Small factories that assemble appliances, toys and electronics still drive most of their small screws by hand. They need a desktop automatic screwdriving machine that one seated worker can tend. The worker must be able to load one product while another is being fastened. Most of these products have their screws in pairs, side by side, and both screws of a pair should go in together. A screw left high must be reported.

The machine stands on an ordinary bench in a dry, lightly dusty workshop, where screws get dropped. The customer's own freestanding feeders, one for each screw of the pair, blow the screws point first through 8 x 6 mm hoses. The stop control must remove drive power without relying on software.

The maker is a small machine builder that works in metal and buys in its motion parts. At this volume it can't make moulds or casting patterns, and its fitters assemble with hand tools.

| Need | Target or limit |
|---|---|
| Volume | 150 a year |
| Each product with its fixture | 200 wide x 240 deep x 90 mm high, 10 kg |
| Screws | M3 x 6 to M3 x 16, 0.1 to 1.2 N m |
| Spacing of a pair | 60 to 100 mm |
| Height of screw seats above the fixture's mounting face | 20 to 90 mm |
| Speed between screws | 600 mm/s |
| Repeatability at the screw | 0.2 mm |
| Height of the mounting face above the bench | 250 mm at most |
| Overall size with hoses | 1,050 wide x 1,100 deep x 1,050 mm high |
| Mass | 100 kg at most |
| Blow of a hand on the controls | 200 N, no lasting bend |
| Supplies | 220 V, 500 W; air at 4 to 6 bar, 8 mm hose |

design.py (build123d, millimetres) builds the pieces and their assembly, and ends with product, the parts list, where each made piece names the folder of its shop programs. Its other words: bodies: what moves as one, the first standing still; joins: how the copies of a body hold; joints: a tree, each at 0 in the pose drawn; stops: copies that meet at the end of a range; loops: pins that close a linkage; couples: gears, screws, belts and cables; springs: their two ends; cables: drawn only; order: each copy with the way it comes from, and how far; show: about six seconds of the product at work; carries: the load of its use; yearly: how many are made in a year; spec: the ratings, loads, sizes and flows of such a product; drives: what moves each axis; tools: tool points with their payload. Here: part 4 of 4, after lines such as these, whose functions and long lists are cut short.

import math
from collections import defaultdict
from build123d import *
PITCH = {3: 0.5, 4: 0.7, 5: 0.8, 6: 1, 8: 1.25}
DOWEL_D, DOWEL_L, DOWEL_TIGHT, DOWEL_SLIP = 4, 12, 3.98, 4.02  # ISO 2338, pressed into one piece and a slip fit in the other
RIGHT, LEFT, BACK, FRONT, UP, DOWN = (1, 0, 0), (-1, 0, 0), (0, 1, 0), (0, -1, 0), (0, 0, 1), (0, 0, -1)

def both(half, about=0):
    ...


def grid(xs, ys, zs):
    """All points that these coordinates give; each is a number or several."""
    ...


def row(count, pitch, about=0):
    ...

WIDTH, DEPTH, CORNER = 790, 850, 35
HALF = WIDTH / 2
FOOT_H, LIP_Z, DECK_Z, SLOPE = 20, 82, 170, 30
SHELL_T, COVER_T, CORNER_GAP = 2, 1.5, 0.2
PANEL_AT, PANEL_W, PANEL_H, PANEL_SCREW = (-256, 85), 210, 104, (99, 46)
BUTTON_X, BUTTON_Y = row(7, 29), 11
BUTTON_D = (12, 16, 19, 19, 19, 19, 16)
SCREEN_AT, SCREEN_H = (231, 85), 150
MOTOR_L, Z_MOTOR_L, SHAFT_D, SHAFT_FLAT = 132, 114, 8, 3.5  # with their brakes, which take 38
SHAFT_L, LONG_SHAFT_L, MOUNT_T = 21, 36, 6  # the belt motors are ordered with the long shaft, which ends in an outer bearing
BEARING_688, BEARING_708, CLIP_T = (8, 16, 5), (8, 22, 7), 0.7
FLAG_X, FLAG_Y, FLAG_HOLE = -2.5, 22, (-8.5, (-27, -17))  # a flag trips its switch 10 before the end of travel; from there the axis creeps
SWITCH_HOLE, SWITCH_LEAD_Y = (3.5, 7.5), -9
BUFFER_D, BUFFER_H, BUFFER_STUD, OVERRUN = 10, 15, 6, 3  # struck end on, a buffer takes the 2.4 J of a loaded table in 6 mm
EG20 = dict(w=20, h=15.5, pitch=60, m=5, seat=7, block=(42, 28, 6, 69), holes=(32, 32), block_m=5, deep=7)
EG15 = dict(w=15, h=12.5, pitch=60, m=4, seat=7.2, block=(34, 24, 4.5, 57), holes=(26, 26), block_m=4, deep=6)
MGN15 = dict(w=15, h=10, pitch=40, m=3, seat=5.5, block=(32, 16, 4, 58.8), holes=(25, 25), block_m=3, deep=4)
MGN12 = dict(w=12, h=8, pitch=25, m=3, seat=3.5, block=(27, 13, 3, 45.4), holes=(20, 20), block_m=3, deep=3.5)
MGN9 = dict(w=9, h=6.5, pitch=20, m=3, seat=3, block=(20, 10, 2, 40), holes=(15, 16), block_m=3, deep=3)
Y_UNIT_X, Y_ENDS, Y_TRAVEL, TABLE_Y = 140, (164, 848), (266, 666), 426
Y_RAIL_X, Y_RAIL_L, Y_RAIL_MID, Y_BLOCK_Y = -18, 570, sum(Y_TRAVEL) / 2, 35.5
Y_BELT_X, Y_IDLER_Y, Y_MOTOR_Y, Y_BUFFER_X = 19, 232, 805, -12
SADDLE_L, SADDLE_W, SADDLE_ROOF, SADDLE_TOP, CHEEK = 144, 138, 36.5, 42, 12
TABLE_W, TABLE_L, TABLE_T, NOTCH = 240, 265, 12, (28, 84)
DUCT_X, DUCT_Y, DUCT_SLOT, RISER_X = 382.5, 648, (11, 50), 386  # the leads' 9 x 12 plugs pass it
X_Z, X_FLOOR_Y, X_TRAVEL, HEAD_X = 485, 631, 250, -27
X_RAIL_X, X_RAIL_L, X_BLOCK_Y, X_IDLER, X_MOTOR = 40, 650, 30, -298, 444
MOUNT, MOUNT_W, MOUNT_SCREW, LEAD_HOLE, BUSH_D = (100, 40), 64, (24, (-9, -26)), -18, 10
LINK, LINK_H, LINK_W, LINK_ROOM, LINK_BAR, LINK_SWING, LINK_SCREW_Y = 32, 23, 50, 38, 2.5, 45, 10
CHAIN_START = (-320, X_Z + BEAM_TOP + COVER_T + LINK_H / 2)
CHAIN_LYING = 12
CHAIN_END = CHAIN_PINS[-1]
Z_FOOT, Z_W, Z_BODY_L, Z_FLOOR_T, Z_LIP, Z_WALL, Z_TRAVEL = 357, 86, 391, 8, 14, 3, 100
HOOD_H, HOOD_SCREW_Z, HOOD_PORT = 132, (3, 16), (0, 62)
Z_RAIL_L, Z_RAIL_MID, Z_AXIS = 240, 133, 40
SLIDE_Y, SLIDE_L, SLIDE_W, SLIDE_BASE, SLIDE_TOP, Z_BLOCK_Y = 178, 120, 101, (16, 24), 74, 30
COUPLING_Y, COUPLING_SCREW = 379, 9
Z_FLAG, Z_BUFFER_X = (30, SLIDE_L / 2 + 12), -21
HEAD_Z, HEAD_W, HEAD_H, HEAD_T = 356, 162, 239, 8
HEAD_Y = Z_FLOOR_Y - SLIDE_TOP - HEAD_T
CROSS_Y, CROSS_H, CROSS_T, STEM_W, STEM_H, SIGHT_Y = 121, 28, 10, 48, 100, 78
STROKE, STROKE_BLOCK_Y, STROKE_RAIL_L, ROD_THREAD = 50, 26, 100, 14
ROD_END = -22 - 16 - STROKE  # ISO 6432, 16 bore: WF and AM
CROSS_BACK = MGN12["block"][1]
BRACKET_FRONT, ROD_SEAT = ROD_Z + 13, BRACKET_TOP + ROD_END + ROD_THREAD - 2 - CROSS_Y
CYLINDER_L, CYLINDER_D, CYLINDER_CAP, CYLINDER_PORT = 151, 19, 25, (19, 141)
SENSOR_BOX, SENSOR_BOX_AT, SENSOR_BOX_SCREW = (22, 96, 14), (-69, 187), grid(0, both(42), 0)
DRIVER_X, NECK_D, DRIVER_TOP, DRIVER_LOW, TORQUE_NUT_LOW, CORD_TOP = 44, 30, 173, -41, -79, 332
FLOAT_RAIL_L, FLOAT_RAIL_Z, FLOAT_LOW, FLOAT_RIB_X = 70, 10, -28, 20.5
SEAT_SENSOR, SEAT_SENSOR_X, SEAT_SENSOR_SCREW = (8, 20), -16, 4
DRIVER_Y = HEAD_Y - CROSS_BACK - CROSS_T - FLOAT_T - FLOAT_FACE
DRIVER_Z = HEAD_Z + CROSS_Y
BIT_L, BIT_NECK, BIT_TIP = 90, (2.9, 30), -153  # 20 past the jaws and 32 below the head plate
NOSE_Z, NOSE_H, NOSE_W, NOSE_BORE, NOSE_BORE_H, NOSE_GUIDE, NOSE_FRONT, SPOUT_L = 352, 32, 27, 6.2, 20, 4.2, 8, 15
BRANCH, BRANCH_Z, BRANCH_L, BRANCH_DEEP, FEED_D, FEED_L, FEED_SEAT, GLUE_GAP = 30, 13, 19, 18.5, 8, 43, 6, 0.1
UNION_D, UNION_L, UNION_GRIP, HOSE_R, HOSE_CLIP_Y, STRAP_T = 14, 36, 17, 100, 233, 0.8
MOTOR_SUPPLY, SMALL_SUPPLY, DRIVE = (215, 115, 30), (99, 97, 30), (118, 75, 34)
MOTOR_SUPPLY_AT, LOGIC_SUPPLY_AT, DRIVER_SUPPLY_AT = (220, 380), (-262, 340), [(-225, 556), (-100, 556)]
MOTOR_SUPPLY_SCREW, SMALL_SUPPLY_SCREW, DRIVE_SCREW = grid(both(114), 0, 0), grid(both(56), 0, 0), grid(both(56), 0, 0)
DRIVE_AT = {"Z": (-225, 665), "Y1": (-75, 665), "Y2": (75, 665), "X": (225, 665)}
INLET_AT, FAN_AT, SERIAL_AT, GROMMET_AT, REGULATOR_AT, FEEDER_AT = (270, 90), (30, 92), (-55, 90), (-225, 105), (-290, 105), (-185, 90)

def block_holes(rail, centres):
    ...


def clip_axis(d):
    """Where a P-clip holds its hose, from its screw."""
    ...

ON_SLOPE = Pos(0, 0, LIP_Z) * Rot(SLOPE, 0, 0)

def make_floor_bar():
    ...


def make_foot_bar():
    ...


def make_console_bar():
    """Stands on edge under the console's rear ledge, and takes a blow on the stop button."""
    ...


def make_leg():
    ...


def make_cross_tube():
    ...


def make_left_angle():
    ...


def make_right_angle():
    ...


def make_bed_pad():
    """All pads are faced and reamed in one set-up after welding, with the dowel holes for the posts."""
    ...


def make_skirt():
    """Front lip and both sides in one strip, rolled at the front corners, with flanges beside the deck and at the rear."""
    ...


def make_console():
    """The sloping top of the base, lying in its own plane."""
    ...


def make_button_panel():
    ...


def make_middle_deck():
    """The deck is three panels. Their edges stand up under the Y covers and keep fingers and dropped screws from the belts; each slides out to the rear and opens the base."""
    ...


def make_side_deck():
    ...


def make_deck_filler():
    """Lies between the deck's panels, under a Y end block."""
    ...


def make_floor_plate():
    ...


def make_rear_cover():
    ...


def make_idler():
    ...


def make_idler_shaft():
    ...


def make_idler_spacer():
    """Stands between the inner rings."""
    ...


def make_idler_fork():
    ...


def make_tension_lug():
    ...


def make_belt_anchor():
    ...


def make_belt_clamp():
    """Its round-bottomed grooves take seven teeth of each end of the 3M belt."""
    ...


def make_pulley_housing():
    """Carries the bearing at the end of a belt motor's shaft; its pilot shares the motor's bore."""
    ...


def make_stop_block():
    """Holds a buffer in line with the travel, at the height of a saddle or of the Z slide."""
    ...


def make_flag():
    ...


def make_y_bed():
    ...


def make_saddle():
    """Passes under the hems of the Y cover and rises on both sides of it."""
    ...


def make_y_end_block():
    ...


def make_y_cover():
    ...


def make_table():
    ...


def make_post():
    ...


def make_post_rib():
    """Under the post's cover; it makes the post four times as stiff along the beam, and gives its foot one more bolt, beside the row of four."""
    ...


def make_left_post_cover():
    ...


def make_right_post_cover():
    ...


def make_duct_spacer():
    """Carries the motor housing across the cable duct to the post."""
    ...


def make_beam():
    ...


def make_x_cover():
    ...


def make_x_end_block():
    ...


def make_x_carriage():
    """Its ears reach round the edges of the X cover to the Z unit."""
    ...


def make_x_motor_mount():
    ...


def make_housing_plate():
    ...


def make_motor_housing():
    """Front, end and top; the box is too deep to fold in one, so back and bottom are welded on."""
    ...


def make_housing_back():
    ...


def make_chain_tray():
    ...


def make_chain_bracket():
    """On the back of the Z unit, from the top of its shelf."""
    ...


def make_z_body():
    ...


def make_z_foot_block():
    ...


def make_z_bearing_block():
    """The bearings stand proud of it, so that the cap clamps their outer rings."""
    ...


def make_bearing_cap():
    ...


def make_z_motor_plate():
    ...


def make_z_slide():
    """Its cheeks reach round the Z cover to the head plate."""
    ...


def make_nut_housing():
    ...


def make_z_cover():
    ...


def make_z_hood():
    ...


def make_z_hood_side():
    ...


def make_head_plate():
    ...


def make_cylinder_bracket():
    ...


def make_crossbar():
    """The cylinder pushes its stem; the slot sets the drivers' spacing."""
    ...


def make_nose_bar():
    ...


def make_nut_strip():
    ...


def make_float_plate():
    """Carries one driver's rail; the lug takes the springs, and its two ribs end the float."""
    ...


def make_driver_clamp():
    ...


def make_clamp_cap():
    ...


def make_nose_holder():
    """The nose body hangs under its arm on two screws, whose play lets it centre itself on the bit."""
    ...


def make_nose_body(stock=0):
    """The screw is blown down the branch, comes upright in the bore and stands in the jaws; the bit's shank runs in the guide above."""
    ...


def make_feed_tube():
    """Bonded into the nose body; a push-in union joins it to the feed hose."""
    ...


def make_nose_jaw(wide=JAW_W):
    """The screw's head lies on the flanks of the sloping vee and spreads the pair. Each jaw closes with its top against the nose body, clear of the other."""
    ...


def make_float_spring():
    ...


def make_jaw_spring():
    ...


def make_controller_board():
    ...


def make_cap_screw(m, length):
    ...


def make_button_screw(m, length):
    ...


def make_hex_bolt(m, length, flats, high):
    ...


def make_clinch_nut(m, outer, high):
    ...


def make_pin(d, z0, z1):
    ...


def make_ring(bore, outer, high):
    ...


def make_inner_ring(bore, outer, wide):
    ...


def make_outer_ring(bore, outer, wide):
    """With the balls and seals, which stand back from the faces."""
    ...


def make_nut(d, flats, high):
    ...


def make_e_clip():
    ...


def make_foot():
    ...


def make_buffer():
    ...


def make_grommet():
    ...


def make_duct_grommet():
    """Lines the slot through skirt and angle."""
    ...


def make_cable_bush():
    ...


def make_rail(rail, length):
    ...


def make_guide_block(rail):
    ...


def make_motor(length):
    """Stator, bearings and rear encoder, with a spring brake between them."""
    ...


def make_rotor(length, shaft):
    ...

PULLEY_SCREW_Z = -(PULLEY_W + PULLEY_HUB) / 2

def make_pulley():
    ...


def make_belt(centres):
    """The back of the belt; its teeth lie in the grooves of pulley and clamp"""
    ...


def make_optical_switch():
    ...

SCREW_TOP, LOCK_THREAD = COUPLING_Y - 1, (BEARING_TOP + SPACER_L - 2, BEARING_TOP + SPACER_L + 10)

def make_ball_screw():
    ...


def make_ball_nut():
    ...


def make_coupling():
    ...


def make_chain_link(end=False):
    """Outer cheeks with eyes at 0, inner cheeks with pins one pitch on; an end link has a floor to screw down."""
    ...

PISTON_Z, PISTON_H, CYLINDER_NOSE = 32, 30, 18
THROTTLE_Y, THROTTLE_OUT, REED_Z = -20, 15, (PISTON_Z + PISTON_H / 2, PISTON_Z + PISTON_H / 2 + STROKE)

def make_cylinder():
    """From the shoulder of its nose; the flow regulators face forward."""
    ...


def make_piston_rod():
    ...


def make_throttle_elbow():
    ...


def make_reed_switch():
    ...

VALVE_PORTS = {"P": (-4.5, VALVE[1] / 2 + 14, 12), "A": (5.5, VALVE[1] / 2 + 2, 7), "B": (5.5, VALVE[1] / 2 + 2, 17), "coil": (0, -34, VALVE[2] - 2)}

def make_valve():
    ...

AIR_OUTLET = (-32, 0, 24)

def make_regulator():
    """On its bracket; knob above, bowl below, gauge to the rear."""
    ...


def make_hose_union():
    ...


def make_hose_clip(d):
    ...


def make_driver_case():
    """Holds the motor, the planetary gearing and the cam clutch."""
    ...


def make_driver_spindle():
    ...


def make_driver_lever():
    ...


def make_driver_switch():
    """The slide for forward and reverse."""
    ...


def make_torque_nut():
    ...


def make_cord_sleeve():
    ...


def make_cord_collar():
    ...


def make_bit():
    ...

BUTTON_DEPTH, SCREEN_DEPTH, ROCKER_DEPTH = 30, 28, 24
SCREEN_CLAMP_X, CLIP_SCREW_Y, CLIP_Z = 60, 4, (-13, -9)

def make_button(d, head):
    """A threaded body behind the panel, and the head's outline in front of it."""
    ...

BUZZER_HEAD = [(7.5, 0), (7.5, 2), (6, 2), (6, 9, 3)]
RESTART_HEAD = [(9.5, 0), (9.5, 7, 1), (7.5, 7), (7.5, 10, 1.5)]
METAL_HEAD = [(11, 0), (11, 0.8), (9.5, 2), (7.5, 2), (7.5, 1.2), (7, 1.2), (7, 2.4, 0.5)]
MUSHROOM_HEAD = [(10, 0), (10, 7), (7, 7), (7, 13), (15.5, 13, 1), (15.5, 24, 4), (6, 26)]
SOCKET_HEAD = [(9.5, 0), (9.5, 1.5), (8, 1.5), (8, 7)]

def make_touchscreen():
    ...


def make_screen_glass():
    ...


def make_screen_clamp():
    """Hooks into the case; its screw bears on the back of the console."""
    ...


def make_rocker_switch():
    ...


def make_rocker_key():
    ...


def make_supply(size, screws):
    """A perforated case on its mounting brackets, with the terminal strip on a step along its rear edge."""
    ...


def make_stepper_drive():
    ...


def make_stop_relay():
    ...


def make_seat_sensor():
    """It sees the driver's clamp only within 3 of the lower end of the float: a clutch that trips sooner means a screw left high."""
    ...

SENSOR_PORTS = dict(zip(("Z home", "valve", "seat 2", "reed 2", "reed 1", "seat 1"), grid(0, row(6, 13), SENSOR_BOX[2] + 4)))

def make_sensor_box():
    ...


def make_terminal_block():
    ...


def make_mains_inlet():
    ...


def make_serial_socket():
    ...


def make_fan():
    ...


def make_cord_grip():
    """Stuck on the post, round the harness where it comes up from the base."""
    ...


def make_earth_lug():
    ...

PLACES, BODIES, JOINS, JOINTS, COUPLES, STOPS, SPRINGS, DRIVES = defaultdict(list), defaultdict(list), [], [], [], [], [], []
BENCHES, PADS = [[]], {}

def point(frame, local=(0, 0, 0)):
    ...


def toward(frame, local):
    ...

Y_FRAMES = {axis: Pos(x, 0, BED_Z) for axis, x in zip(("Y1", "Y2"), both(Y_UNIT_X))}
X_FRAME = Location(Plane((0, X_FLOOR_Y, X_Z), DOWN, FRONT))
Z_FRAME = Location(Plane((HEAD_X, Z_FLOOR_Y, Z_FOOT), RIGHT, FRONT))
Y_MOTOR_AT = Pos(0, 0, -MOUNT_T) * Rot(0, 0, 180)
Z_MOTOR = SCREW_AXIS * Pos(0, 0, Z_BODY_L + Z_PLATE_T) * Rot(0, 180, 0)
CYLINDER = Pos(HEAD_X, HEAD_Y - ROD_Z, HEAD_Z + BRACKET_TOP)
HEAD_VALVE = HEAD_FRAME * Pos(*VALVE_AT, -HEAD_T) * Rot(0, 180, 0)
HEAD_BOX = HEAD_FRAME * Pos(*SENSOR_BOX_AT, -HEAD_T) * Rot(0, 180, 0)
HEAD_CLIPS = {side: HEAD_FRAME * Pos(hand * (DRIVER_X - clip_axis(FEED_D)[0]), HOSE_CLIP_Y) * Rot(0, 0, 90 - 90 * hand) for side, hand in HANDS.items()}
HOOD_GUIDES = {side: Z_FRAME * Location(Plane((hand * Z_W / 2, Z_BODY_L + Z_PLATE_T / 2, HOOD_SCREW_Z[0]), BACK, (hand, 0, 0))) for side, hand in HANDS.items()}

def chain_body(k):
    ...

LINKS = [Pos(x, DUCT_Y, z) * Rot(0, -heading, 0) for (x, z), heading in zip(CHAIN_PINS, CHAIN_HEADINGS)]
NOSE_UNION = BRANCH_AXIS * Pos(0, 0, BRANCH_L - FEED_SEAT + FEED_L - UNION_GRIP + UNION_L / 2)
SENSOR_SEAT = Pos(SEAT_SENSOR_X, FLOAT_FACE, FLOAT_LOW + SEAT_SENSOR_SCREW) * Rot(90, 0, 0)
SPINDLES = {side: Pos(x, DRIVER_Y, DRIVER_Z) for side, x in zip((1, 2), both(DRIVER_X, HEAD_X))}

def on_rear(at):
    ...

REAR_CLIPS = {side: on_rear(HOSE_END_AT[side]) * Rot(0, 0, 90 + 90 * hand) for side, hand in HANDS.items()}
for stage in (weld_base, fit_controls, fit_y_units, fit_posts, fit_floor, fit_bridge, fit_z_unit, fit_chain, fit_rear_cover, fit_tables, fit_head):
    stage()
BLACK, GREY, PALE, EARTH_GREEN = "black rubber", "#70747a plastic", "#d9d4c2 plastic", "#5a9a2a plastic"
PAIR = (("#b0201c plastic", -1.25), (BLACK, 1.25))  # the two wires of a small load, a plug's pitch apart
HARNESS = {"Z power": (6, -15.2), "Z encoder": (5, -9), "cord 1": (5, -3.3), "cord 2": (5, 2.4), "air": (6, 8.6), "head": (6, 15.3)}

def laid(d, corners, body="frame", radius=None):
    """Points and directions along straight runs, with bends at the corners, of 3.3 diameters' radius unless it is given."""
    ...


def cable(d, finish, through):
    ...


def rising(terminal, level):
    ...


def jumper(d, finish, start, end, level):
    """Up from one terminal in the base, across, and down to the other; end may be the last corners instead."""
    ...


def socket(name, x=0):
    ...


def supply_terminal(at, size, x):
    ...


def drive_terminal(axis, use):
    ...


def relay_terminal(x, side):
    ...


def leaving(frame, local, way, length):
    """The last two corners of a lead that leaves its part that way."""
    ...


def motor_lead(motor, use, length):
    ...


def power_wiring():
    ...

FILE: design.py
def signal_wiring():
    for k, axis in enumerate(DRIVE_AT):
        yield jumper(4, GREY, socket(f"drive {axis}"), drive_terminal(axis, "step"), 78 + 5 * k)
    for side, at in zip((1, 2), DRIVER_SUPPLY_AT):
        yield jumper(4, GREY, socket(f"driver {side}"), supply_terminal(at, SMALL_SUPPLY, 0), 60)
    yield jumper(4, GREY, socket("brake"), drive_terminal("Z", "brake"), 74)  # from each drive's plug on, two more cores of the motor's power cable
    for first, second, level in (("Z", "Y1", 56), ("Y1", "Y2", 62), ("Y2", "X", 56)):  # all four brakes share that output
        start, end = drive_terminal(first, "brake"), drive_terminal(second, "brake")
        yield jumper(4, GREY, start, [(start[0], start[1] + 28, level), (end[0], end[1] + 28, level), (*end[:2], level), end], level)
    yield jumper(4, GREY, socket("relay"), relay_terminal(-15, 1), 99)
    for colour, x in PAIR:
        yield jumper(1.5, colour, socket("fan", x), leaving(on_rear(FAN_AT), (-x, 0, -COVER_T - 23), DOWN, 40), 104)
    yield jumper(4, GREY, socket("serial"), leaving(on_rear(SERIAL_AT), (0, 0, -10), DOWN, 40), 112)
    yield jumper(5, GREY, socket("screen"), leaving(ON_SLOPE * Pos(*SCREEN_AT), (-50, 30, -SCREEN_DEPTH), DOWN, 35), 84)
    ground, *keys, buzzer, plus = (socket("panel", x) for x in row(8, 2.5))
    for x, starts in zip(BUTTON_X, [(plus, buzzer), *((key, ground) for key in keys), [socket("stop", pole) for _, pole in PAIR]]):
        for (colour, pole), start in zip(PAIR, starts):
            yield jumper(1.5, colour, start, leaving(ON_SLOPE * Pos(*PANEL_AT), (x + 2 * pole, BUTTON_Y, COVER_T - BUTTON_DEPTH), DOWN, 25), 84)
    yield jumper(5, GREY, socket("feed"), leaving(on_rear(FEEDER_AT), (0, 0, -BUTTON_DEPTH), DOWN, 90), FEEDER_AT[1])

def axis_wiring():
    for axis, frame in Y_FRAMES.items():
        motor = frame * Pos(Y_BELT_X, Y_MOTOR_Y) * Y_MOTOR_AT
        for use, d in (("motor", 6), ("encoder", 5)):
            end = motor_lead(motor, use, 20)
            yield jumper(d, BLACK, drive_terminal(axis, use), end, end[0][2])
        for use, y in zip(("home", "limit"), Y_TRAVEL):
            yield jumper(3, GREY, socket(f"{axis} {use}"), tuple(point(frame, (Y_BELT_X + FLAG_X, y + FLAG_Y + SWITCH_LEAD_Y, 0))), 108)
    for use, d, y, out in (("motor", 6, DUCT_Y + 4, 24), ("encoder", 5, DUCT_Y + 12, 32)):
        end = motor_lead(X_FRAME * Pos(0, X_MOTOR), use, out)
        yield jumper(d, BLACK, drive_terminal("X", use), [(DUCT_X, y, 92), (DUCT_X, y, 200), (RISER_X, y, 300), (RISER_X, y, 438), (HALF + 25, y, 438), (*end[0][:2], 438)] + end, 92)
    for use, x, y in (("home", -X_TRAVEL, DUCT_Y - 10), ("limit", X_TRAVEL, DUCT_Y - 5)):
        void = X_FLOOR_Y - LEAD_HOLE + (1.6 if x < 0 else -1.6)
        end = leaving(X_FRAME, (FLAG_X, x + FLAG_Y + SWITCH_LEAD_Y, 0), DOWN, void - X_FLOOR_Y)
        yield jumper(3, GREY, socket(f"X {use}"), [(DUCT_X, y, 113), (DUCT_X, y, 200), (HALF - 4, y, 300), (HALF - 4, y, 445), (HALF - 4, void, X_Z + 2)] + end, 113)


def through_chain(name, start):
    """From a terminal in the base up the left post and along the chain; also where it leaves the chain."""
    d, y = HARNESS[name][0], DUCT_Y + HARNESS[name][1]
    level = 92 + HARNESS[name][1]
    riser = laid(d, (start if isinstance(start, list) else rising(start, level)) + [(-DUCT_X, y, level), (-DUCT_X, y, 200), (-RISER_X, y, 300), (-RISER_X, y, 607), (CHAIN_START[0], y, CHAIN_START[1]), (CHAIN_START[0] + LINK, y, CHAIN_START[1])])
    links = [[chain_body(k), point(LINKS[k], (LINK / 2, HARNESS[name][1], 0)), toward(LINKS[k], RIGHT)] for k in range(CHAIN_LYING - 1, len(LINKS) - 1)]
    return d, riser + links, (CHAIN_END[0] + LINK / 2, y, CHAIN_END[1])


def head_wiring():
    over = Z_FOOT + Z_BODY_L + HOOD_H + 10
    for name, use, length in (("Z power", "motor", 60), ("Z encoder", "encoder", 68)):
        d, run, out = through_chain(name, drive_terminal("Z", use))
        yield cable(d, BLACK, run + laid(d, [out, (CHAIN_END[0] - 6, *out[1:])] + motor_lead(Z_MOTOR, use, length), "carriage"))
    for side, crown in ((1, [(-45, 560, over), (-54, 462, over), (-60, 444, 850)]), (2, [(-22, 570, over), (50, 462, over + 12), (34, 446, 860)])):
        d, run, out = through_chain(f"cord {side}", supply_terminal(DRIVER_SUPPLY_AT[side - 1], SMALL_SUPPLY, -36))
        x = crown[0][0]
        yield cable(d, BLACK, run + laid(d, [out, (x, *out[1:]), (x, out[1], over), *crown], "carriage")[:-1] + [[f"driver {side}", point(SPINDLES[side], (0, 0, CORD_TOP)), DOWN]])
    x, z = GROMMET_AT
    d, run, out = through_chain("air", [point(on_rear(REGULATOR_AT), AIR_OUTLET), (x, DEPTH + 24, z), (x, 700, z)])
    loop = laid(d, [out, (-14, *out[1:]), (-14, out[1], over), (-8, 570, over), (30, 545, over + 4)], "carriage")[:-1]
    yield cable(d, PALE, run + loop + [["carriage", (65, 520, 790), (0, -0.1, -1)], ["head", point(HEAD_VALVE, VALVE_PORTS["P"]), DOWN]])
    d, run, out = through_chain("head", socket("head"))
    beside, plug = HEAD_X - Z_W / 2 - 6, leaving(HEAD_BOX, (0, -SENSOR_BOX[1] / 2 - 10, SENSOR_BOX[2] / 2), FRONT, 40)
    drop = laid(d, [out, (beside + 12, *out[1:]), (beside + 12, 595, out[2]), (beside + 12, 595, 745), (beside, 592, 720), (beside, 568, 690), (beside, 568, 640)], "carriage")
    yield cable(d, BLACK, run + drop + laid(d, [(beside - 10, 572, 590), (beside - 10, 577, plug[0][2])] + plug, "head"))
    switch, plug = leaving(Z_FRAME, (Z_FLAG[0], SLIDE_Y + Z_FLAG[1] + SWITCH_LEAD_Y, 0), DOWN, 22)[::-1], leaving(HEAD_BOX, SENSOR_PORTS["Z home"], UP, 14)
    drop = laid(3, switch + [(*switch[1][:2], 680), (beside - 6, switch[1][1], 680), (beside - 6, 568, 680), (beside - 6, 568, 640)], "carriage")
    yield cable(3, GREY, drop + laid(3, [(beside - 16, 570, 590), (beside - 16, 570, 460), (*plug[0][:2], 460)] + plug, "head"))
    behind = CYLINDER.position.Y + 21
    for port, z, x, swing, level in (("A", CYLINDER_PORT[0], HEAD_X + 12, [(HEAD_X + 17, 470)], 611), ("B", CYLINDER_PORT[1], HEAD_X, [], 618)):
        start, end = leaving(CYLINDER, (0, THROTTLE_Y, z + THROTTLE_OUT), UP, 16)[::-1], point(HEAD_VALVE, VALVE_PORTS[port])
        yield cable(4, PALE, laid(4, start + [(*p, start[1][2]) for p in swing + [(x, behind)]] + [(x, behind, level), (HEAD_X + Z_W / 2, behind, level), (*end[:2], level), end], "head"))


def sensor_wiring():
    """Each lead of the head runs over the top of the head plate to its own socket of the sensor box."""
    lane, gap = HEAD_Y + HEAD_T - 2, HEAD_Y - CROSS_BACK / 2
    levels = {port: HEAD_Z + HEAD_H + 20 - 3.2 * k for k, port in enumerate(SENSOR_PORTS)}

    def to_box(port):
        level = levels[port]
        plug = leaving(HEAD_BOX, SENSOR_PORTS[port], UP, level - HEAD_Z - HEAD_H + 8)
        return [(plug[0][0], lane, level), (*plug[0][:2], level)] + plug

    for k, z in enumerate(REED_Z, 1):
        x, start = HEAD_X - 2 - 3 * k, point(CYLINDER, (0, CYLINDER_D / 2 + 5, z))
        yield cable(2, GREY, laid(2, [start, (x, lane, start[2]), (x, lane, levels[f"reed {k}"])] + to_box(f"reed {k}"), "head"))
    for side, axis in SPINDLES.items():
        start, level = leaving(axis * SENSOR_SEAT, (0, -SEAT_SENSOR_SCREW, SEAT_SENSOR[0] / 2), FRONT, 8)[::-1], levels[f"seat {side}"]
        x, _, z = start[1]
        rise = laid(2, start + [(x, gap, z), (x, gap, DRIVER_Z)], "crossbar")
        yield cable(2, GREY, rise + laid(2, [(x, gap, level - 12), (x, gap, level), (x - 12, lane, level)] + to_box(f"seat {side}"), "head"))
    coil, x, level = leaving(HEAD_VALVE, VALVE_PORTS["coil"], UP, 16)[::-1], HEAD_X + SLIDE_W / 2 + 4, levels["valve"]
    yield cable(3, GREY, laid(3, coil + [(x, coil[1][1], level), (x, lane, level)] + to_box("valve"), "head"))


def feed_hoses():
    """8 x 6 hoses: up behind each driver, through the clip on the head plate and the guide on the Z hood, and in a free loop to the rear cover"""
    for side, axis in SPINDLES.items():
        union, clip, eye = axis * Pos(0, 0, NOSE_Z - DRIVER_Z) * NOSE_UNION, point(HEAD_CLIPS[side], clip_axis(FEED_D)), point(HOOD_GUIDES[side], clip_axis(UNION_D))
        knee = (*clip[:2], NOSE_Z + BRANCH_Z + (clip[1] - DRIVER_Y) / math.tan(math.radians(BRANCH)))
        x, y, z = point(REAR_CLIPS[side], clip_axis(UNION_D))
        rise = laid(FEED_D, [point(union, (0, 0, UNION_L / 2)), knee, (*clip[:2], clip[2] + 10)], "head", 0.9 * HOSE_R)
        arch = laid(FEED_D, [(eye[0], clip[1], eye[2] - HOSE_R - 5), (eye[0], clip[1], eye[2] + 1), (eye[0], DEPTH + HOSE_R, eye[2] + 1), (eye[0], DEPTH + HOSE_R, X_Z + HOSE_R)], "carriage", HOSE_R)
        yield cable(FEED_D, "clear", rise + arch + [["frame", (x, y, DECK_Z + 40), DOWN], ["frame", (x, y, z + UNION_L / 2), DOWN]])


# Pieces

ALLOY, PROFILE, SHEET_ALLOY, SHEET, STEEL = "aluminium 6061-T6", "aluminium 6063-T6", "aluminium 5052-H32", "steel DC01", "mild steel S235"
WHITE, DARK, ANODISED = "#c9ccc0 paint", "#26282a paint", "aluminium"
MADE = {
    (STEEL, WHITE): ["Floor bar", "Foot bar", "Console bar", "Leg", "Cross tube", "Left angle", "Right angle", "Bed pad"],
    (SHEET, WHITE): ["Skirt", "Console", "Middle deck", "Side deck", "Deck filler", "Rear cover", "Y cover", "Left post cover", "Right post cover", "Housing plate", "Motor housing", "Housing back"],
    (SHEET, DARK): ["Z hood", "Z hood side", "Chain bracket"],
    (SHEET, "zinc steel"): ["Flag"],
    ("galvanised steel DX51D", "zinc steel"): ["Floor plate"],
    (STEEL, "zinc steel"): ["Nut strip", "Bearing cap"],
    (SHEET_ALLOY, "#17702f paint"): ["Button panel"],
    (SHEET_ALLOY, ANODISED): ["Z cover", "Chain tray"],
    (PROFILE, ANODISED): ["Y bed", "Beam", "X cover", "Z body", "X motor mount", "Post rib"],
    (ALLOY, WHITE): ["Y end block"],
    (ALLOY, ANODISED): ["Idler", "Idler fork", "Tension lug", "Belt anchor", "Belt clamp", "Saddle", "Table", "Post", "X end block", "X carriage", "Z foot block", "Z bearing block",
                        "Z motor plate", "Z slide", "Nut housing", "Head plate", "Cylinder bracket", "Crossbar", "Nose bar", "Float plate", "Driver clamp", "Clamp cap", "Nose holder", "Pulley housing", "Stop block"],
    ("stainless steel 303", "stainless steel"): ["Idler shaft", "Idler spacer", "Duct spacer"],
    ("stainless steel 304", "stainless steel"): ["Feed tube"],
    ("tool steel O1", "steel"): ["Nose jaw"],
    ("case-hardening steel 16MnCr5", "steel"): ["Nose body"],
    ("spring steel", "steel"): ["Float spring", "Jaw spring"],
    ("FR4", "green plastic"): ["Controller board"],
}


def threads(d, points, way, depth, male=False, pitch=None):
    return [{"male": male, "d": d, "pitch": pitch or PITCH[d], "from": p, "to": tuple(Vector(p) + Vector(way) * depth)} for p in points]


def bought(name, material, finish, grams, thread=None):
    return {"bought": name, "material": material, "finish": finish, "grams": grams, **({"threads": thread} if thread else {})}


def guide_set(rail_piece, size, rail, grams):
    name = f"profile rail guide {size}"
    holes = threads(rail["block_m"], block_holes(rail, [(0, 0, rail["block"][1])]), DOWN, rail["deep"])
    return {rail_piece: bought(name, "steel", "steel", grams[0]), f"{size} block": bought(name, "steel", "steel", grams[1], holes)}


def panel_device(name, d, finish, grams):
    return bought(name, "PA6", finish, grams, threads(d, [(0, 0, 0)], DOWN, 14, True, 1))


ORIGIN = [(0, 0, 0)]
PLANNED = {"Crossbar": {"threads": threads(6, [(0, ROD_SEAT, CROSS_T / 2)], FRONT, ROD_THREAD)}}
AXIS_MOTOR = "closed-loop stepper motor NEMA 23, 2 N m, 48 V 4 A, with 1000-line encoder, 24 V 8 W power-off brake 1.2 N m and long shaft 8 x 36"
SMALL_MOTOR = "closed-loop stepper motor NEMA 23, 1.2 N m, 48 V 4 A, with 1000-line encoder and 24 V 8 W power-off brake 1.2 N m"
BALL_SCREW = "ball screw SFU1210, 12 x 10 lead, ends machined"
AIR_CYLINDER = "air cylinder ISO 6432, 16 bore x 50 stroke, 6 bar, with two flow regulators and two reed switches"
SCREWDRIVER = "electric screwdriver, geared brushless motor 32 V 55 W, 1000 rpm, clutch 0.1 to 1.2 N m, with Hall sensors and a PH1 bit in its quick chuck"
DRAG_CHAIN, TOUCHSCREEN, MAINS_SWITCH = "drag chain 18 x 38, pitch 32", "7-inch touchscreen 24 V 7 W, RS232", "rocker switch KCD4, two poles, 250 V 16 A"
STANDARDS = {"Cap screw": "ISO4762", "Button screw": "ISO7380", "Set screw": "ISO4026", "Hex bolt": "ISO4017", "Clinch nut": "CLINCH", "Nylon-insert nut": "ISO10511"}
BOUGHT = {
    **{piece: {"bought": piece.split(",")[0].replace(kind, standard)} for piece in PLACES for kind, standard in STANDARDS.items() if piece.startswith(kind)},
    **{piece: {"bought": name} for piece, name in {"Bearing 688 inner ring": "BEARING 688", "Bearing 688 outer ring": "BEARING 688", "E-clip": "DIN6799 6", "Jaw pin": "ISO2338 3x16", "Dowel": "ISO2338 4x12",
                                                  "Guide locknut": "ISO4032 M4", "Rod nut": "ISO4035 M6", "Locknut": "ISO4035 M8x1", "Standoff": "STANDOFF M3x8", "Stop pad": "FOOT 10x3"}.items()},
    "Bearing 708 inner ring": bought("angular-contact ball bearing 708, 8 x 22 x 7", "steel", "steel", 4),
    "Bearing 708 outer ring": bought("angular-contact ball bearing 708, 8 x 22 x 7", "steel", "steel", 8),
    **guide_set("Y rail", "EG20", EG20, (1185, 240)), **guide_set("X rail", "EG15", EG15, (812, 150)), **guide_set("Z rail", "MGN15", MGN15, (255, 92)),
    **guide_set("Stroke rail", "MGN12", MGN12, (65, 54)), **guide_set("Float rail", "MGN9", MGN9, (27, 26)),
    "Axis motor": bought(AXIS_MOTOR, "steel", "black paint", 1450), "Axis motor rotor": bought(AXIS_MOTOR, "steel", "steel", 300),
    "Z motor": bought(SMALL_MOTOR, "steel", "black paint", 1050), "Z motor rotor": bought(SMALL_MOTOR, "steel", "steel", 250),
    "Drive pulley": bought("timing pulley 3M, 24 teeth, 8 bore", "aluminium", ANODISED, 22, threads(4, [(9, 0, PULLEY_SCREW_Z)], LEFT, 5)),
    "Y belt": bought("timing belt 3M, 3 mm pitch, 15 wide, steel cord, 1218 long", "rubber", "black rubber", 55),
    "X belt": bought("timing belt 3M, 3 mm pitch, 15 wide, steel cord, 1557 long", "rubber", "black rubber", 70),
    "Ball screw": bought(BALL_SCREW, "steel", "steel", 280, threads(8, [(0, 0, LOCK_THREAD[0])], UP, LOCK_THREAD[1] - LOCK_THREAD[0], True, 1)),
    "Ball nut": bought(BALL_SCREW, "steel", "steel", 150),
    "Coupling": bought("jaw coupling 20 x 30, bores 6 and 8", "aluminium", ANODISED, 20, threads(4, grid(10, 0, both(COUPLING_SCREW)), LEFT, 6)),
    "Buffer": bought("polyurethane buffer 10 x 15, 90 Shore A, M4 stud", "TPU", "black rubber", 3, threads(4, ORIGIN, DOWN, BUFFER_STUD, True)),
    "Foot": bought("machine foot 42 x 20, M8 stud", "rubber", "black rubber", 45, threads(8, [(0, 0, FOOT_H)], UP, 14, True)),
    "Grommet": bought("cable grommet for a 22 hole", "rubber", "black rubber", 1),
    "Optical home switch": bought("slotted optical switch EE-SX674, 5 to 24 V", "PC", "black plastic", 3),
    "Chain link": bought(DRAG_CHAIN, "PA6", "black plastic", 12), "Chain end link": bought(DRAG_CHAIN, "PA6", "black plastic", 10),
    "Cylinder": bought(AIR_CYLINDER, "stainless steel 304", "stainless steel", 120, threads(16, ORIGIN, DOWN, CYLINDER_NOSE, True, 1.5)),
    "Piston rod": bought(AIR_CYLINDER, "stainless steel 304", "chrome", 40, threads(6, [(0, 0, ROD_END)], UP, 16, True)),
    "Flow regulator": bought(AIR_CYLINDER, "PA6", "black plastic", 4), "Reed switch": bought(AIR_CYLINDER, "PA6", "#55585c plastic", 3),
    "Cylinder nut": bought("cylinder nose nut M16 x 1.5", "steel", "zinc steel", 4, threads(16, ORIGIN, UP, 5, pitch=1.5)),
    "Solenoid valve": bought("solenoid valve 5/3, exhaust centre, two coils 24 V 2.5 W at one end, with push-in fittings", "aluminium", ANODISED, 130),
    "Air regulator": bought("filter regulator 4 to 6 bar, with gauge and bracket", "aluminium", "#3a3c40 paint", 260),
    "Hose union": bought("push-in straight union for 8 mm tube", "acetal (POM)", "black plastic", 6),
    "Hose clip": bought("P-clip 8 x 10", "stainless steel 304", "stainless steel", 3), "Hose guide": bought("P-clip 14 x 10", "stainless steel 304", "stainless steel", 4),
    "Seat sensor": bought("inductive proximity sensor 8 x 8 x 20, 3 mm range on all metals, 24 V NPN", "PA6", "#55585c plastic", 6),
    "Sensor box": bought("sensor distribution box, six keyed M8 sockets and an M12 plug of 12 poles, 24 V", "PA6", "black plastic", 60),
    "Feeder socket": panel_device("keyed circular socket GX16, 8 poles, 24 V", 16, "zinc steel", 10),
    "Driver case": bought(SCREWDRIVER, "ABS", "#e06f1e plastic", 290), "Driver spindle": bought(SCREWDRIVER, "steel", "steel", 130),
    "Driver lever": bought(SCREWDRIVER, "ABS", "black plastic", 5), "Driver torque nut": bought(SCREWDRIVER, "ABS", "black plastic", 40),
    "Driver cord sleeve": bought(SCREWDRIVER, "PVC", "black plastic", 18), "Driver cord collar": bought(SCREWDRIVER, "PVC", "#a81e28 plastic", 2),
    "Driver switch": bought(SCREWDRIVER, "ABS", "black plastic", 0.3), "Bit": bought(SCREWDRIVER, "steel", "steel", 7),
    "Buzzer": panel_device("panel buzzer 12 mm, 24 V 0.4 W", 12, "#7a1518 plastic", 8),
    "Restart button": panel_device("push button 16 mm, 24 V", 16, "#12261f plastic", 10),
    "Push button": panel_device("metal push button 19 mm, 24 V", 19, "#dcdcd6 paint", 22),
    "Emergency stop button": panel_device("emergency stop switch 16 mm, latching, 24 V 3 A", 16, "#c0202c plastic", 25),
    **{f"Panel nut M{d}": bought(f"panel nut M{d} x 1", "brass", "zinc steel", d // 6, threads(d, ORIGIN, UP, 3, pitch=1)) for d in sorted(set(BUTTON_D))},
    "Touchscreen": bought(TOUCHSCREEN, "ABS", "#232b33 plastic", 480), "Touchscreen glass": bought(TOUCHSCREEN, "PC", "#4c5a6e plastic", 40),
    "Touchscreen clamp": bought("panel clip for the touchscreen", "steel", "zinc steel", 2, threads(4, [(0, CLIP_SCREW_Y, CLIP_Z[0])], UP, 4)),
    "Mains switch": bought(MAINS_SWITCH, "PA6", "black plastic", 14), "Mains switch rocker": bought(MAINS_SWITCH, "PC", "#8e1620 plastic", 2),
    "Motor supply": bought("enclosed power supply 220 V to 48 V 7.3 A, with mounting brackets", "aluminium", ANODISED, 760),
    "Logic supply": bought("enclosed power supply 220 V to 24 V 3.2 A, with mounting brackets", "aluminium", ANODISED, 300),
    "Screwdriver supply": bought("screwdriver power supply 220 V to 32 V 2.5 A, with start input and torque signal", "aluminium", "black paint", 350),
    "Stepper drive": bought("closed-loop stepper driver, 48 V, 6 A peak", "aluminium", "black paint", 280),
    "Stop relay": bought("contactor relay, 24 V 3 W coil, three poles 20 A at 250 V AC or 48 V DC, making 110 A, with a mirror contact", "PA6", "#33507a plastic", 225),
    "Terminal block": bought("covered terminal block, six poles, 250 V 25 A", "PA6", "black plastic", 80),
    "Mains inlet": bought("IEC 60320 C14 inlet with filter and fuse, 250 V 6 A", "PA6", "black plastic", 60),
    "Serial socket": bought("DE-9 socket, RS232", "steel", "zinc steel", 8),
    "Fan": bought("fan 80 x 25, 24 V 2 W", "PA6", "black plastic", 80),
    "Toothed washer": bought("toothed lock washer DIN 6798 A 4.3", "steel", "zinc steel", 0.2),
    "Cord grip": bought("self-adhesive cord grip, flat cable clamp 37 x 6", "PA6", "black plastic", 2),
    "Cable bush": bought("cable bush for a 10 hole", "rubber", "black rubber", 0.3), "Duct grommet": bought("oval cable grommet for an 11 x 50 slot", "rubber", "black rubber", 1),
    "Earth stud lug": bought("ring terminal M4", "copper", "zinc steel", 2),
}


def placed(piece, shape):
    return [place * shape for place in PLACES[piece]]


if __name__ == "__main__":
    assembly = Compound(children=[
        *placed("Foot bar", make_foot_bar()),  # Foot bar
        *placed("Leg", make_leg()),  # Leg
        *placed("Cross tube", make_cross_tube()),  # Cross tube
        *placed("Left angle", make_left_angle()),  # Left angle
        *placed("Right angle", make_right_angle()),  # Right angle
        *placed("Bed pad", make_bed_pad()),  # Bed pad
        *placed("Skirt", make_skirt()),  # Skirt
        *placed("Console bar", make_console_bar()),  # Console bar
        *placed("Console", make_console()),  # Console
        *placed("Floor bar", make_floor_bar()),  # Floor bar
        *placed("Button panel", make_button_panel()),  # Button panel
        *placed("Y bed", make_y_bed()),  # Y bed
        *placed("Idler fork", make_idler_fork()),  # Idler fork
        *placed("Idler", make_idler()),  # Idler
        *placed("Idler spacer", make_idler_spacer()),  # Idler spacer
        *placed("Idler shaft", make_idler_shaft()),  # Idler shaft
        *placed("Tension lug", make_tension_lug()),  # Tension lug
        *placed("Belt anchor", make_belt_anchor()),  # Belt anchor
        *placed("Belt clamp", make_belt_clamp()),  # Belt clamp
        *placed("Middle deck", make_middle_deck()),  # Middle deck
        *placed("Side deck", make_side_deck()),  # Side deck
        *placed("Saddle", make_saddle()),  # Saddle
        *placed("Flag", make_flag()),  # Flag
        *placed("Deck filler", make_deck_filler()),  # Deck filler
        *placed("Y end block", make_y_end_block()),  # Y end block
        *placed("Y cover", make_y_cover()),  # Y cover
        *placed("Table", make_table()),  # Table
        *placed("Post", make_post()),  # Post
        *placed("Post rib", make_post_rib()),  # Post rib
        *placed("Pulley housing", make_pulley_housing()),  # Pulley housing
        *placed("Stop block", make_stop_block()),  # Stop block
        *placed("Beam", make_beam()),  # Beam
        *placed("X end block", make_x_end_block()),  # X end block
        *placed("X motor mount", make_x_motor_mount()),  # X motor mount
        *placed("Duct spacer", make_duct_spacer()),  # Duct spacer
        *placed("Right post cover", make_right_post_cover()),  # Right post cover
        *placed("Housing plate", make_housing_plate()),  # Housing plate
        *placed("X carriage", make_x_carriage()),  # X carriage
        *placed("X cover", make_x_cover()),  # X cover
        *placed("Left post cover", make_left_post_cover()),  # Left post cover
        *placed("Motor housing", make_motor_housing()),  # Motor housing
        *placed("Housing back", make_housing_back()),  # Housing back
        *placed("Chain tray", make_chain_tray()),  # Chain tray
        *placed("Z body", make_z_body()),  # Z body
        *placed("Z slide", make_z_slide()),  # Z slide
        *placed("Nut housing", make_nut_housing()),  # Nut housing
        *placed("Z bearing block", make_z_bearing_block()),  # Z bearing block
        *placed("Bearing cap", make_bearing_cap()),  # Bearing cap
        *placed("Z foot block", make_z_foot_block()),  # Z foot block
        *placed("Z motor plate", make_z_motor_plate()),  # Z motor plate
        *placed("Z hood", make_z_hood()),  # Z hood
        *placed("Z hood side", make_z_hood_side()),  # Z hood side
        *placed("Chain bracket", make_chain_bracket()),  # Chain bracket
        *placed("Z cover", make_z_cover()),  # Z cover
        *placed("Nose bar", make_nose_bar()),  # Nose bar
        *placed("Nose holder", make_nose_holder()),  # Nose holder
        *placed("Nose body", make_nose_body()),  # Nose body
        *placed("Feed tube", make_feed_tube()),  # Feed tube
        *placed("Jaw spring", make_jaw_spring()),  # Jaw spring
        *placed("Nose jaw", make_nose_jaw()),  # Nose jaw
        *placed("Nut strip", make_nut_strip()),  # Nut strip
        *placed("Head plate", make_head_plate()),  # Head plate
        *placed("Crossbar", make_crossbar()),  # Crossbar
        *placed("Float plate", make_float_plate()),  # Float plate
        *placed("Driver clamp", make_driver_clamp()),  # Driver clamp
        *placed("Float spring", make_float_spring()),  # Float spring
        *placed("Cylinder bracket", make_cylinder_bracket()),  # Cylinder bracket
        *placed("Clamp cap", make_clamp_cap()),  # Clamp cap
        *placed("Floor plate", make_floor_plate()),  # Floor plate
        *placed("Controller board", make_controller_board()),  # Controller board
        *placed("Rear cover", make_rear_cover()),  # Rear cover
        *placed("Clinch nut M4", make_clinch_nut(4, 7.9, 2)),  # Clinch nut M4
        *placed("Clinch nut M3", make_clinch_nut(3, 6.3, 1.5)),  # Clinch nut M3
        *placed("Buzzer", make_button(12, BUZZER_HEAD)),  # Buzzer
        *placed("Panel nut M12", make_nut(12, 15, 3)),  # Panel nut M12
        *placed("Restart button", make_button(16, RESTART_HEAD)),  # Restart button
        *placed("Panel nut M16", make_nut(16, 19, 3)),  # Panel nut M16
        *placed("Push button", make_button(19, METAL_HEAD)),  # Push button
        *placed("Panel nut M19", make_nut(19, 22, 3)),  # Panel nut M19
        *placed("Emergency stop button", make_button(16, MUSHROOM_HEAD)),  # Emergency stop button
        *placed("Touchscreen", make_touchscreen()),  # Touchscreen
        *placed("Touchscreen glass", make_screen_glass()),  # Touchscreen glass
        *placed("Touchscreen clamp", make_screen_clamp()),  # Touchscreen clamp
        *placed("Mains switch", make_rocker_switch()),  # Mains switch
        *placed("Mains switch rocker", make_rocker_key()),  # Mains switch rocker
        *placed("Axis motor", make_motor(MOTOR_L)),  # Axis motor
        *placed("Axis motor rotor", make_rotor(MOTOR_L, LONG_SHAFT_L)),  # Axis motor rotor
        *placed("Drive pulley", make_pulley()),  # Drive pulley
        *placed("Bearing 688 inner ring", make_inner_ring(*BEARING_688)),  # Bearing 688 inner ring
        *placed("Bearing 688 outer ring", make_outer_ring(*BEARING_688)),  # Bearing 688 outer ring
        *placed("E-clip", make_e_clip()),  # E-clip
        *placed("Hex bolt M4x10", make_hex_bolt(4, 10, 7, 2.8)),  # Hex bolt M4x10
        *placed("Hex bolt M4x20", make_hex_bolt(4, 20, 7, 2.8)),  # Hex bolt M4x20
        *placed("Optical home switch", make_optical_switch()),  # Optical home switch
        *placed("Y belt", make_belt(Y_MOTOR_Y - Y_IDLER_Y)),  # Y belt
        *placed("Y rail", make_rail(EG20, Y_RAIL_L)),  # Y rail
        *placed("EG20 block", make_guide_block(EG20)),  # EG20 block
        *placed("Buffer", make_buffer()),  # Buffer
        *placed("Toothed washer", make_ring(4.3, 8, 1)),  # Toothed washer
        *placed("Duct grommet", make_duct_grommet()),  # Duct grommet
        *placed("Cord grip", make_cord_grip()),  # Cord grip
        *placed("X rail", make_rail(EG15, X_RAIL_L)),  # X rail
        *placed("EG15 block", make_guide_block(EG15)),  # EG15 block
        *placed("Cable bush", make_cable_bush()),  # Cable bush
        *placed("X belt", make_belt(X_MOTOR - X_IDLER)),  # X belt
        *placed("Z rail", make_rail(MGN15, Z_RAIL_L)),  # Z rail
        *placed("MGN15 block", make_guide_block(MGN15)),  # MGN15 block
        *placed("Ball screw", make_ball_screw()),  # Ball screw
        *placed("Ball nut", make_ball_nut()),  # Ball nut
        *placed("Bearing 708 inner ring", make_inner_ring(*BEARING_708)),  # Bearing 708 inner ring
        *placed("Bearing 708 outer ring", make_outer_ring(*BEARING_708)),  # Bearing 708 outer ring
        *placed("Locknut", make_nut(8, 13, 4)),  # Locknut
        *placed("Stop pad", make_pin(10, -3, 0)),  # Stop pad
        *placed("Coupling", make_coupling()),  # Coupling
        *placed("Z motor", make_motor(Z_MOTOR_L)),  # Z motor
        *placed("Z motor rotor", make_rotor(Z_MOTOR_L, SHAFT_L)),  # Z motor rotor
        *placed("Grommet", make_grommet()),  # Grommet
        *placed("Chain end link", make_chain_link(end=True)),  # Chain end link
        *placed("Chain link", make_chain_link()),  # Chain link
        *placed("Jaw pin", make_pin(3, 0, 16)),  # Jaw pin
        *placed("Dowel", make_pin(DOWEL_D, 0, DOWEL_L)),  # Dowel
        *placed("Hose union", make_hose_union()),  # Hose union
        *placed("Hose clip", make_hose_clip(FEED_D)),  # Hose clip
        *placed("Hose guide", make_hose_clip(UNION_D)),  # Hose guide
        *placed("Seat sensor", make_seat_sensor()),  # Seat sensor
        *placed("Sensor box", make_sensor_box()),  # Sensor box
        *placed("Feeder socket", make_button(16, SOCKET_HEAD)),  # Feeder socket
        *placed("Solenoid valve", make_valve()),  # Solenoid valve
        *placed("Stroke rail", make_rail(MGN12, STROKE_RAIL_L)),  # Stroke rail
        *placed("MGN12 block", make_guide_block(MGN12)),  # MGN12 block
        *placed("Float rail", make_rail(MGN9, FLOAT_RAIL_L)),  # Float rail
        *placed("MGN9 block", make_guide_block(MGN9)),  # MGN9 block
        *placed("Guide locknut", make_nut(4, 7, 3.2)),  # Guide locknut
        *placed("Cylinder", make_cylinder()),  # Cylinder
        *placed("Piston rod", make_piston_rod()),  # Piston rod
        *placed("Flow regulator", make_throttle_elbow()),  # Flow regulator
        *placed("Reed switch", make_reed_switch()),  # Reed switch
        *placed("Cylinder nut", make_nut(16, 19, 5)),  # Cylinder nut
        *placed("Rod nut", make_nut(6, 10, 3)),  # Rod nut
        *placed("Driver case", make_driver_case()),  # Driver case
        *placed("Driver lever", make_driver_lever()),  # Driver lever
        *placed("Driver switch", make_driver_switch()),  # Driver switch
        *placed("Driver torque nut", make_torque_nut()),  # Driver torque nut
        *placed("Driver cord sleeve", make_cord_sleeve()),  # Driver cord sleeve
        *placed("Driver cord collar", make_cord_collar()),  # Driver cord collar
        *placed("Driver spindle", make_driver_spindle()),  # Driver spindle
        *placed("Bit", make_bit()),  # Bit
        *placed("Earth stud lug", make_earth_lug()),  # Earth stud lug
        *placed("Standoff", make_ring(3, 4.2, 8)),  # Standoff
        *placed("Motor supply", make_supply(MOTOR_SUPPLY, MOTOR_SUPPLY_SCREW)),  # Motor supply
        *placed("Logic supply", make_supply(SMALL_SUPPLY, SMALL_SUPPLY_SCREW)),  # Logic supply
        *placed("Screwdriver supply", make_supply(SMALL_SUPPLY, SMALL_SUPPLY_SCREW)),  # Screwdriver supply
        *placed("Stepper drive", make_stepper_drive()),  # Stepper drive
        *placed("Stop relay", make_stop_relay()),  # Stop relay
        *placed("Terminal block", make_terminal_block()),  # Terminal block
        *placed("Foot", make_foot()),  # Foot
        *placed("Mains inlet", make_mains_inlet()),  # Mains inlet
        *placed("Nylon-insert nut M3", make_nut(3, 5.5, 4)),  # Nylon-insert nut M3
        *placed("Serial socket", make_serial_socket()),  # Serial socket
        *placed("Air regulator", make_regulator()),  # Air regulator
        *placed("Fan", make_fan()),  # Fan
        *placed("Nylon-insert nut M4", make_nut(4, 7, 5)),  # Nylon-insert nut M4
        *placed("Button screw M3x6", make_button_screw(3, 6)),  # Button screw M3x6
        *placed("Button screw M3x8", make_button_screw(3, 8)),  # Button screw M3x8
        *placed("Button screw M3x10", make_button_screw(3, 10)),  # Button screw M3x10
        *placed("Button screw M4x8", make_button_screw(4, 8)),  # Button screw M4x8
        *placed("Button screw M4x10", make_button_screw(4, 10)),  # Button screw M4x10
        *placed("Cap screw M3x6, thread lock", make_cap_screw(3, 6)),  # Cap screw M3x6, thread lock
        *placed("Cap screw M3x6", make_cap_screw(3, 6)),  # Cap screw M3x6
        *placed("Cap screw M3x8", make_cap_screw(3, 8)),  # Cap screw M3x8
        *placed("Cap screw M3x10", make_cap_screw(3, 10)),  # Cap screw M3x10
        *placed("Cap screw M3x12", make_cap_screw(3, 12)),  # Cap screw M3x12
        *placed("Cap screw M3x20", make_cap_screw(3, 20)),  # Cap screw M3x20

        *placed("Cap screw M3x30", make_cap_screw(3, 30)),  # Cap screw M3x30
        *placed("Cap screw M4x6", make_cap_screw(4, 6)),  # Cap screw M4x6
        *placed("Cap screw M4x8", make_cap_screw(4, 8)),  # Cap screw M4x8
        *placed("Cap screw M4x10", make_cap_screw(4, 10)),  # Cap screw M4x10
        *placed("Cap screw M4x12", make_cap_screw(4, 12)),  # Cap screw M4x12
        *placed("Cap screw M4x16", make_cap_screw(4, 16)),  # Cap screw M4x16
        *placed("Cap screw M4x20", make_cap_screw(4, 20)),  # Cap screw M4x20
        *placed("Cap screw M4x25", make_cap_screw(4, 25)),  # Cap screw M4x25
        *placed("Cap screw M4x35", make_cap_screw(4, 35)),  # Cap screw M4x35
        *placed("Cap screw M4x40", make_cap_screw(4, 40)),  # Cap screw M4x40
        *placed("Cap screw M4x60", make_cap_screw(4, 60)),  # Cap screw M4x60
        *placed("Cap screw M5x10, thread lock", make_cap_screw(5, 10)),  # Cap screw M5x10, thread lock
        *placed("Cap screw M5x12", make_cap_screw(5, 12)),  # Cap screw M5x12
        *placed("Cap screw M5x16", make_cap_screw(5, 16)),  # Cap screw M5x16
        *placed("Cap screw M6x30", make_cap_screw(6, 30)),  # Cap screw M6x30
        *placed("Cap screw M8x20", make_cap_screw(8, 20)),  # Cap screw M8x20
        *placed("Set screw M4x6, thread lock", make_pin(4, -6, 0)),  # Set screw M4x6, thread lock
    ])


def driving(turns):
    return {"stroke": 0, "spindle 1": 360 * turns, "spindle 2": 360 * turns, "float 1": 2, "float 2": 2, **{f"jaw {name}": 9 for name in ("1a", "1b", "2a", "2b")}}


PEELED = {"chain 1": 2, "chain 2": 8, "chain 3": 16, "chain 4": 22}
LYING = dict.fromkeys(PEELED, 0)
WORK_Z = -80  # the seats of the screws lie 24 above the table
LIFTED = {"stroke": STROKE, "Z": -30, "float 1": 0, "float 2": 0, **{f"jaw {name}": 0 for name in ("1a", "1b", "2a", "2b")}}

product = {
    "name": "Desktop automatic screwdriving machine",
    "yearly": 150,
    "pieces": {**{piece: {"folder": piece.lower().replace(" ", "_"), "material": material, "finish": finish, **PLANNED.get(piece, {})} for (material, finish), pieces in MADE.items() for piece in pieces}, **BOUGHT},
    "bodies": BODIES,
    "joins": JOINS,
    "joints": sorted(JOINTS, key=lambda j: j["name"] not in ("X", "Y1", "Y2", "Z", "stroke")),
    "loops": [{"between": [chain_body(len(LINKS) - 2), "carriage"], "at": point(LINKS[-1]), "axis": BACK}],
    "couples": COUPLES,
    "stops": STOPS,
    "springs": SPRINGS,
    "drives": DRIVES,
    "tools": [*({"on": f"Bit-{side}", "at": point(axis, (0, 0, BIT_TIP)), "payload_kg": 0.01} for side, axis in SPINDLES.items()),  # a bit carries one screw
              *({"on": f"Table-{k + 1}", "at": point(frame, (0, TABLE_Y, SADDLE_TOP + TABLE_T)), "payload_kg": 10} for k, frame in enumerate(Y_FRAMES.values()))],
    "carries": [{"on": ["Table-1"], "newtons": 170}, {"on": ["Table-2"], "newtons": 170}],  # 10 kg of work and the thrust of both bits
    # Rails: 220 V 3 A, from the fused inlet through the rocker to the terminal block; frame, floor plate, rear cover and both Y beds each have an earth stud.
    #   24 V 3.2 A, logic supply, live with the rocker: controller board, touchscreen, buzzer, fan, the head's sensors; behind the stop button: relay coil, the four brakes, valve, feeder triggers.
    #   5 V 0.5 A, the board's converter: processor, optical switches of X and Y; behind the stop button: step inputs of the drives.
    #   48 V 7.3 A, motor supply, then two poles of the stop relay: four stepper drives of 6 A peak.
    #   32 V 2.5 A twice, screwdriver supplies, behind the relay's third pole.
    # Stop: with no firmware the button ends the step pulses, opens the 48 V, sets the four brakes, and lets the valve centre, which vents both sides of the cylinder.
    #   The relay's mirror contact must show it open before a restart.
    # Y1, Y2 motors (4 A), brakes and encoders: their drives, by two cables each under the deck. X motor, brake and encoder: its drive, up the right post.
    # Z motor, brake and encoder: its drive and the board's brake output, up the left post and through the chain.
    # Screwdrivers: their supplies, by the two cords through the chain; start and torque signal on the board's driver sockets.
    # Optical switches of X, Y1, Y2: one socket each. Z switch, reed switches, seat sensors, cylinder valve: the sensor box, whose cable runs through the chain to the head socket.
    # Buttons and buzzer: the panel socket. Stop button: the stop socket. Fan, touchscreen, RS232: one socket each.
    # Feeders: trigger, ready and screw-passed lines of each, from the feed socket to the rear cover. Motor leads unplug at the motors, and the cords at the screwdrivers' tops.
    "cables": [*power_wiring(), *signal_wiring(), *axis_wiring(), *head_wiring(), *sensor_wiring(), *feed_hoses()],
    "order": BENCHES[0],
    "show": [{"move": {"X": -Y_UNIT_X - HEAD_X, "Y1": 90, "Y2": Y_TRAVEL[0] - TABLE_Y, "stroke": STROKE} | PEELED, "seconds": 1},
             {"move": {"Z": WORK_Z} | PEELED, "seconds": 0.6},
             {"move": driving(4) | PEELED, "seconds": 0.7},
             {"move": LIFTED | PEELED, "seconds": 0.5},
             {"move": {"X": 0, "Y1": 0, "Y2": 0} | LYING, "seconds": 0.5, "steady": True},
             {"move": {"X": Y_UNIT_X - HEAD_X, "Y1": Y_TRAVEL[0] - TABLE_Y, "Y2": 90} | LYING, "seconds": 0.7, "steady": True},
             {"move": {"Z": WORK_Z} | LYING, "seconds": 0.5},
             {"move": driving(8) | LYING, "seconds": 0.7},
             {"move": LIFTED | LYING, "seconds": 0.5},
             {"move": {"X": 0, "Y1": 0, "Y2": 0, "Z": 0} | LYING, "seconds": 0.8}],
    "spec": {"grams": 82000, "volts": 220, "watts": 500},
}
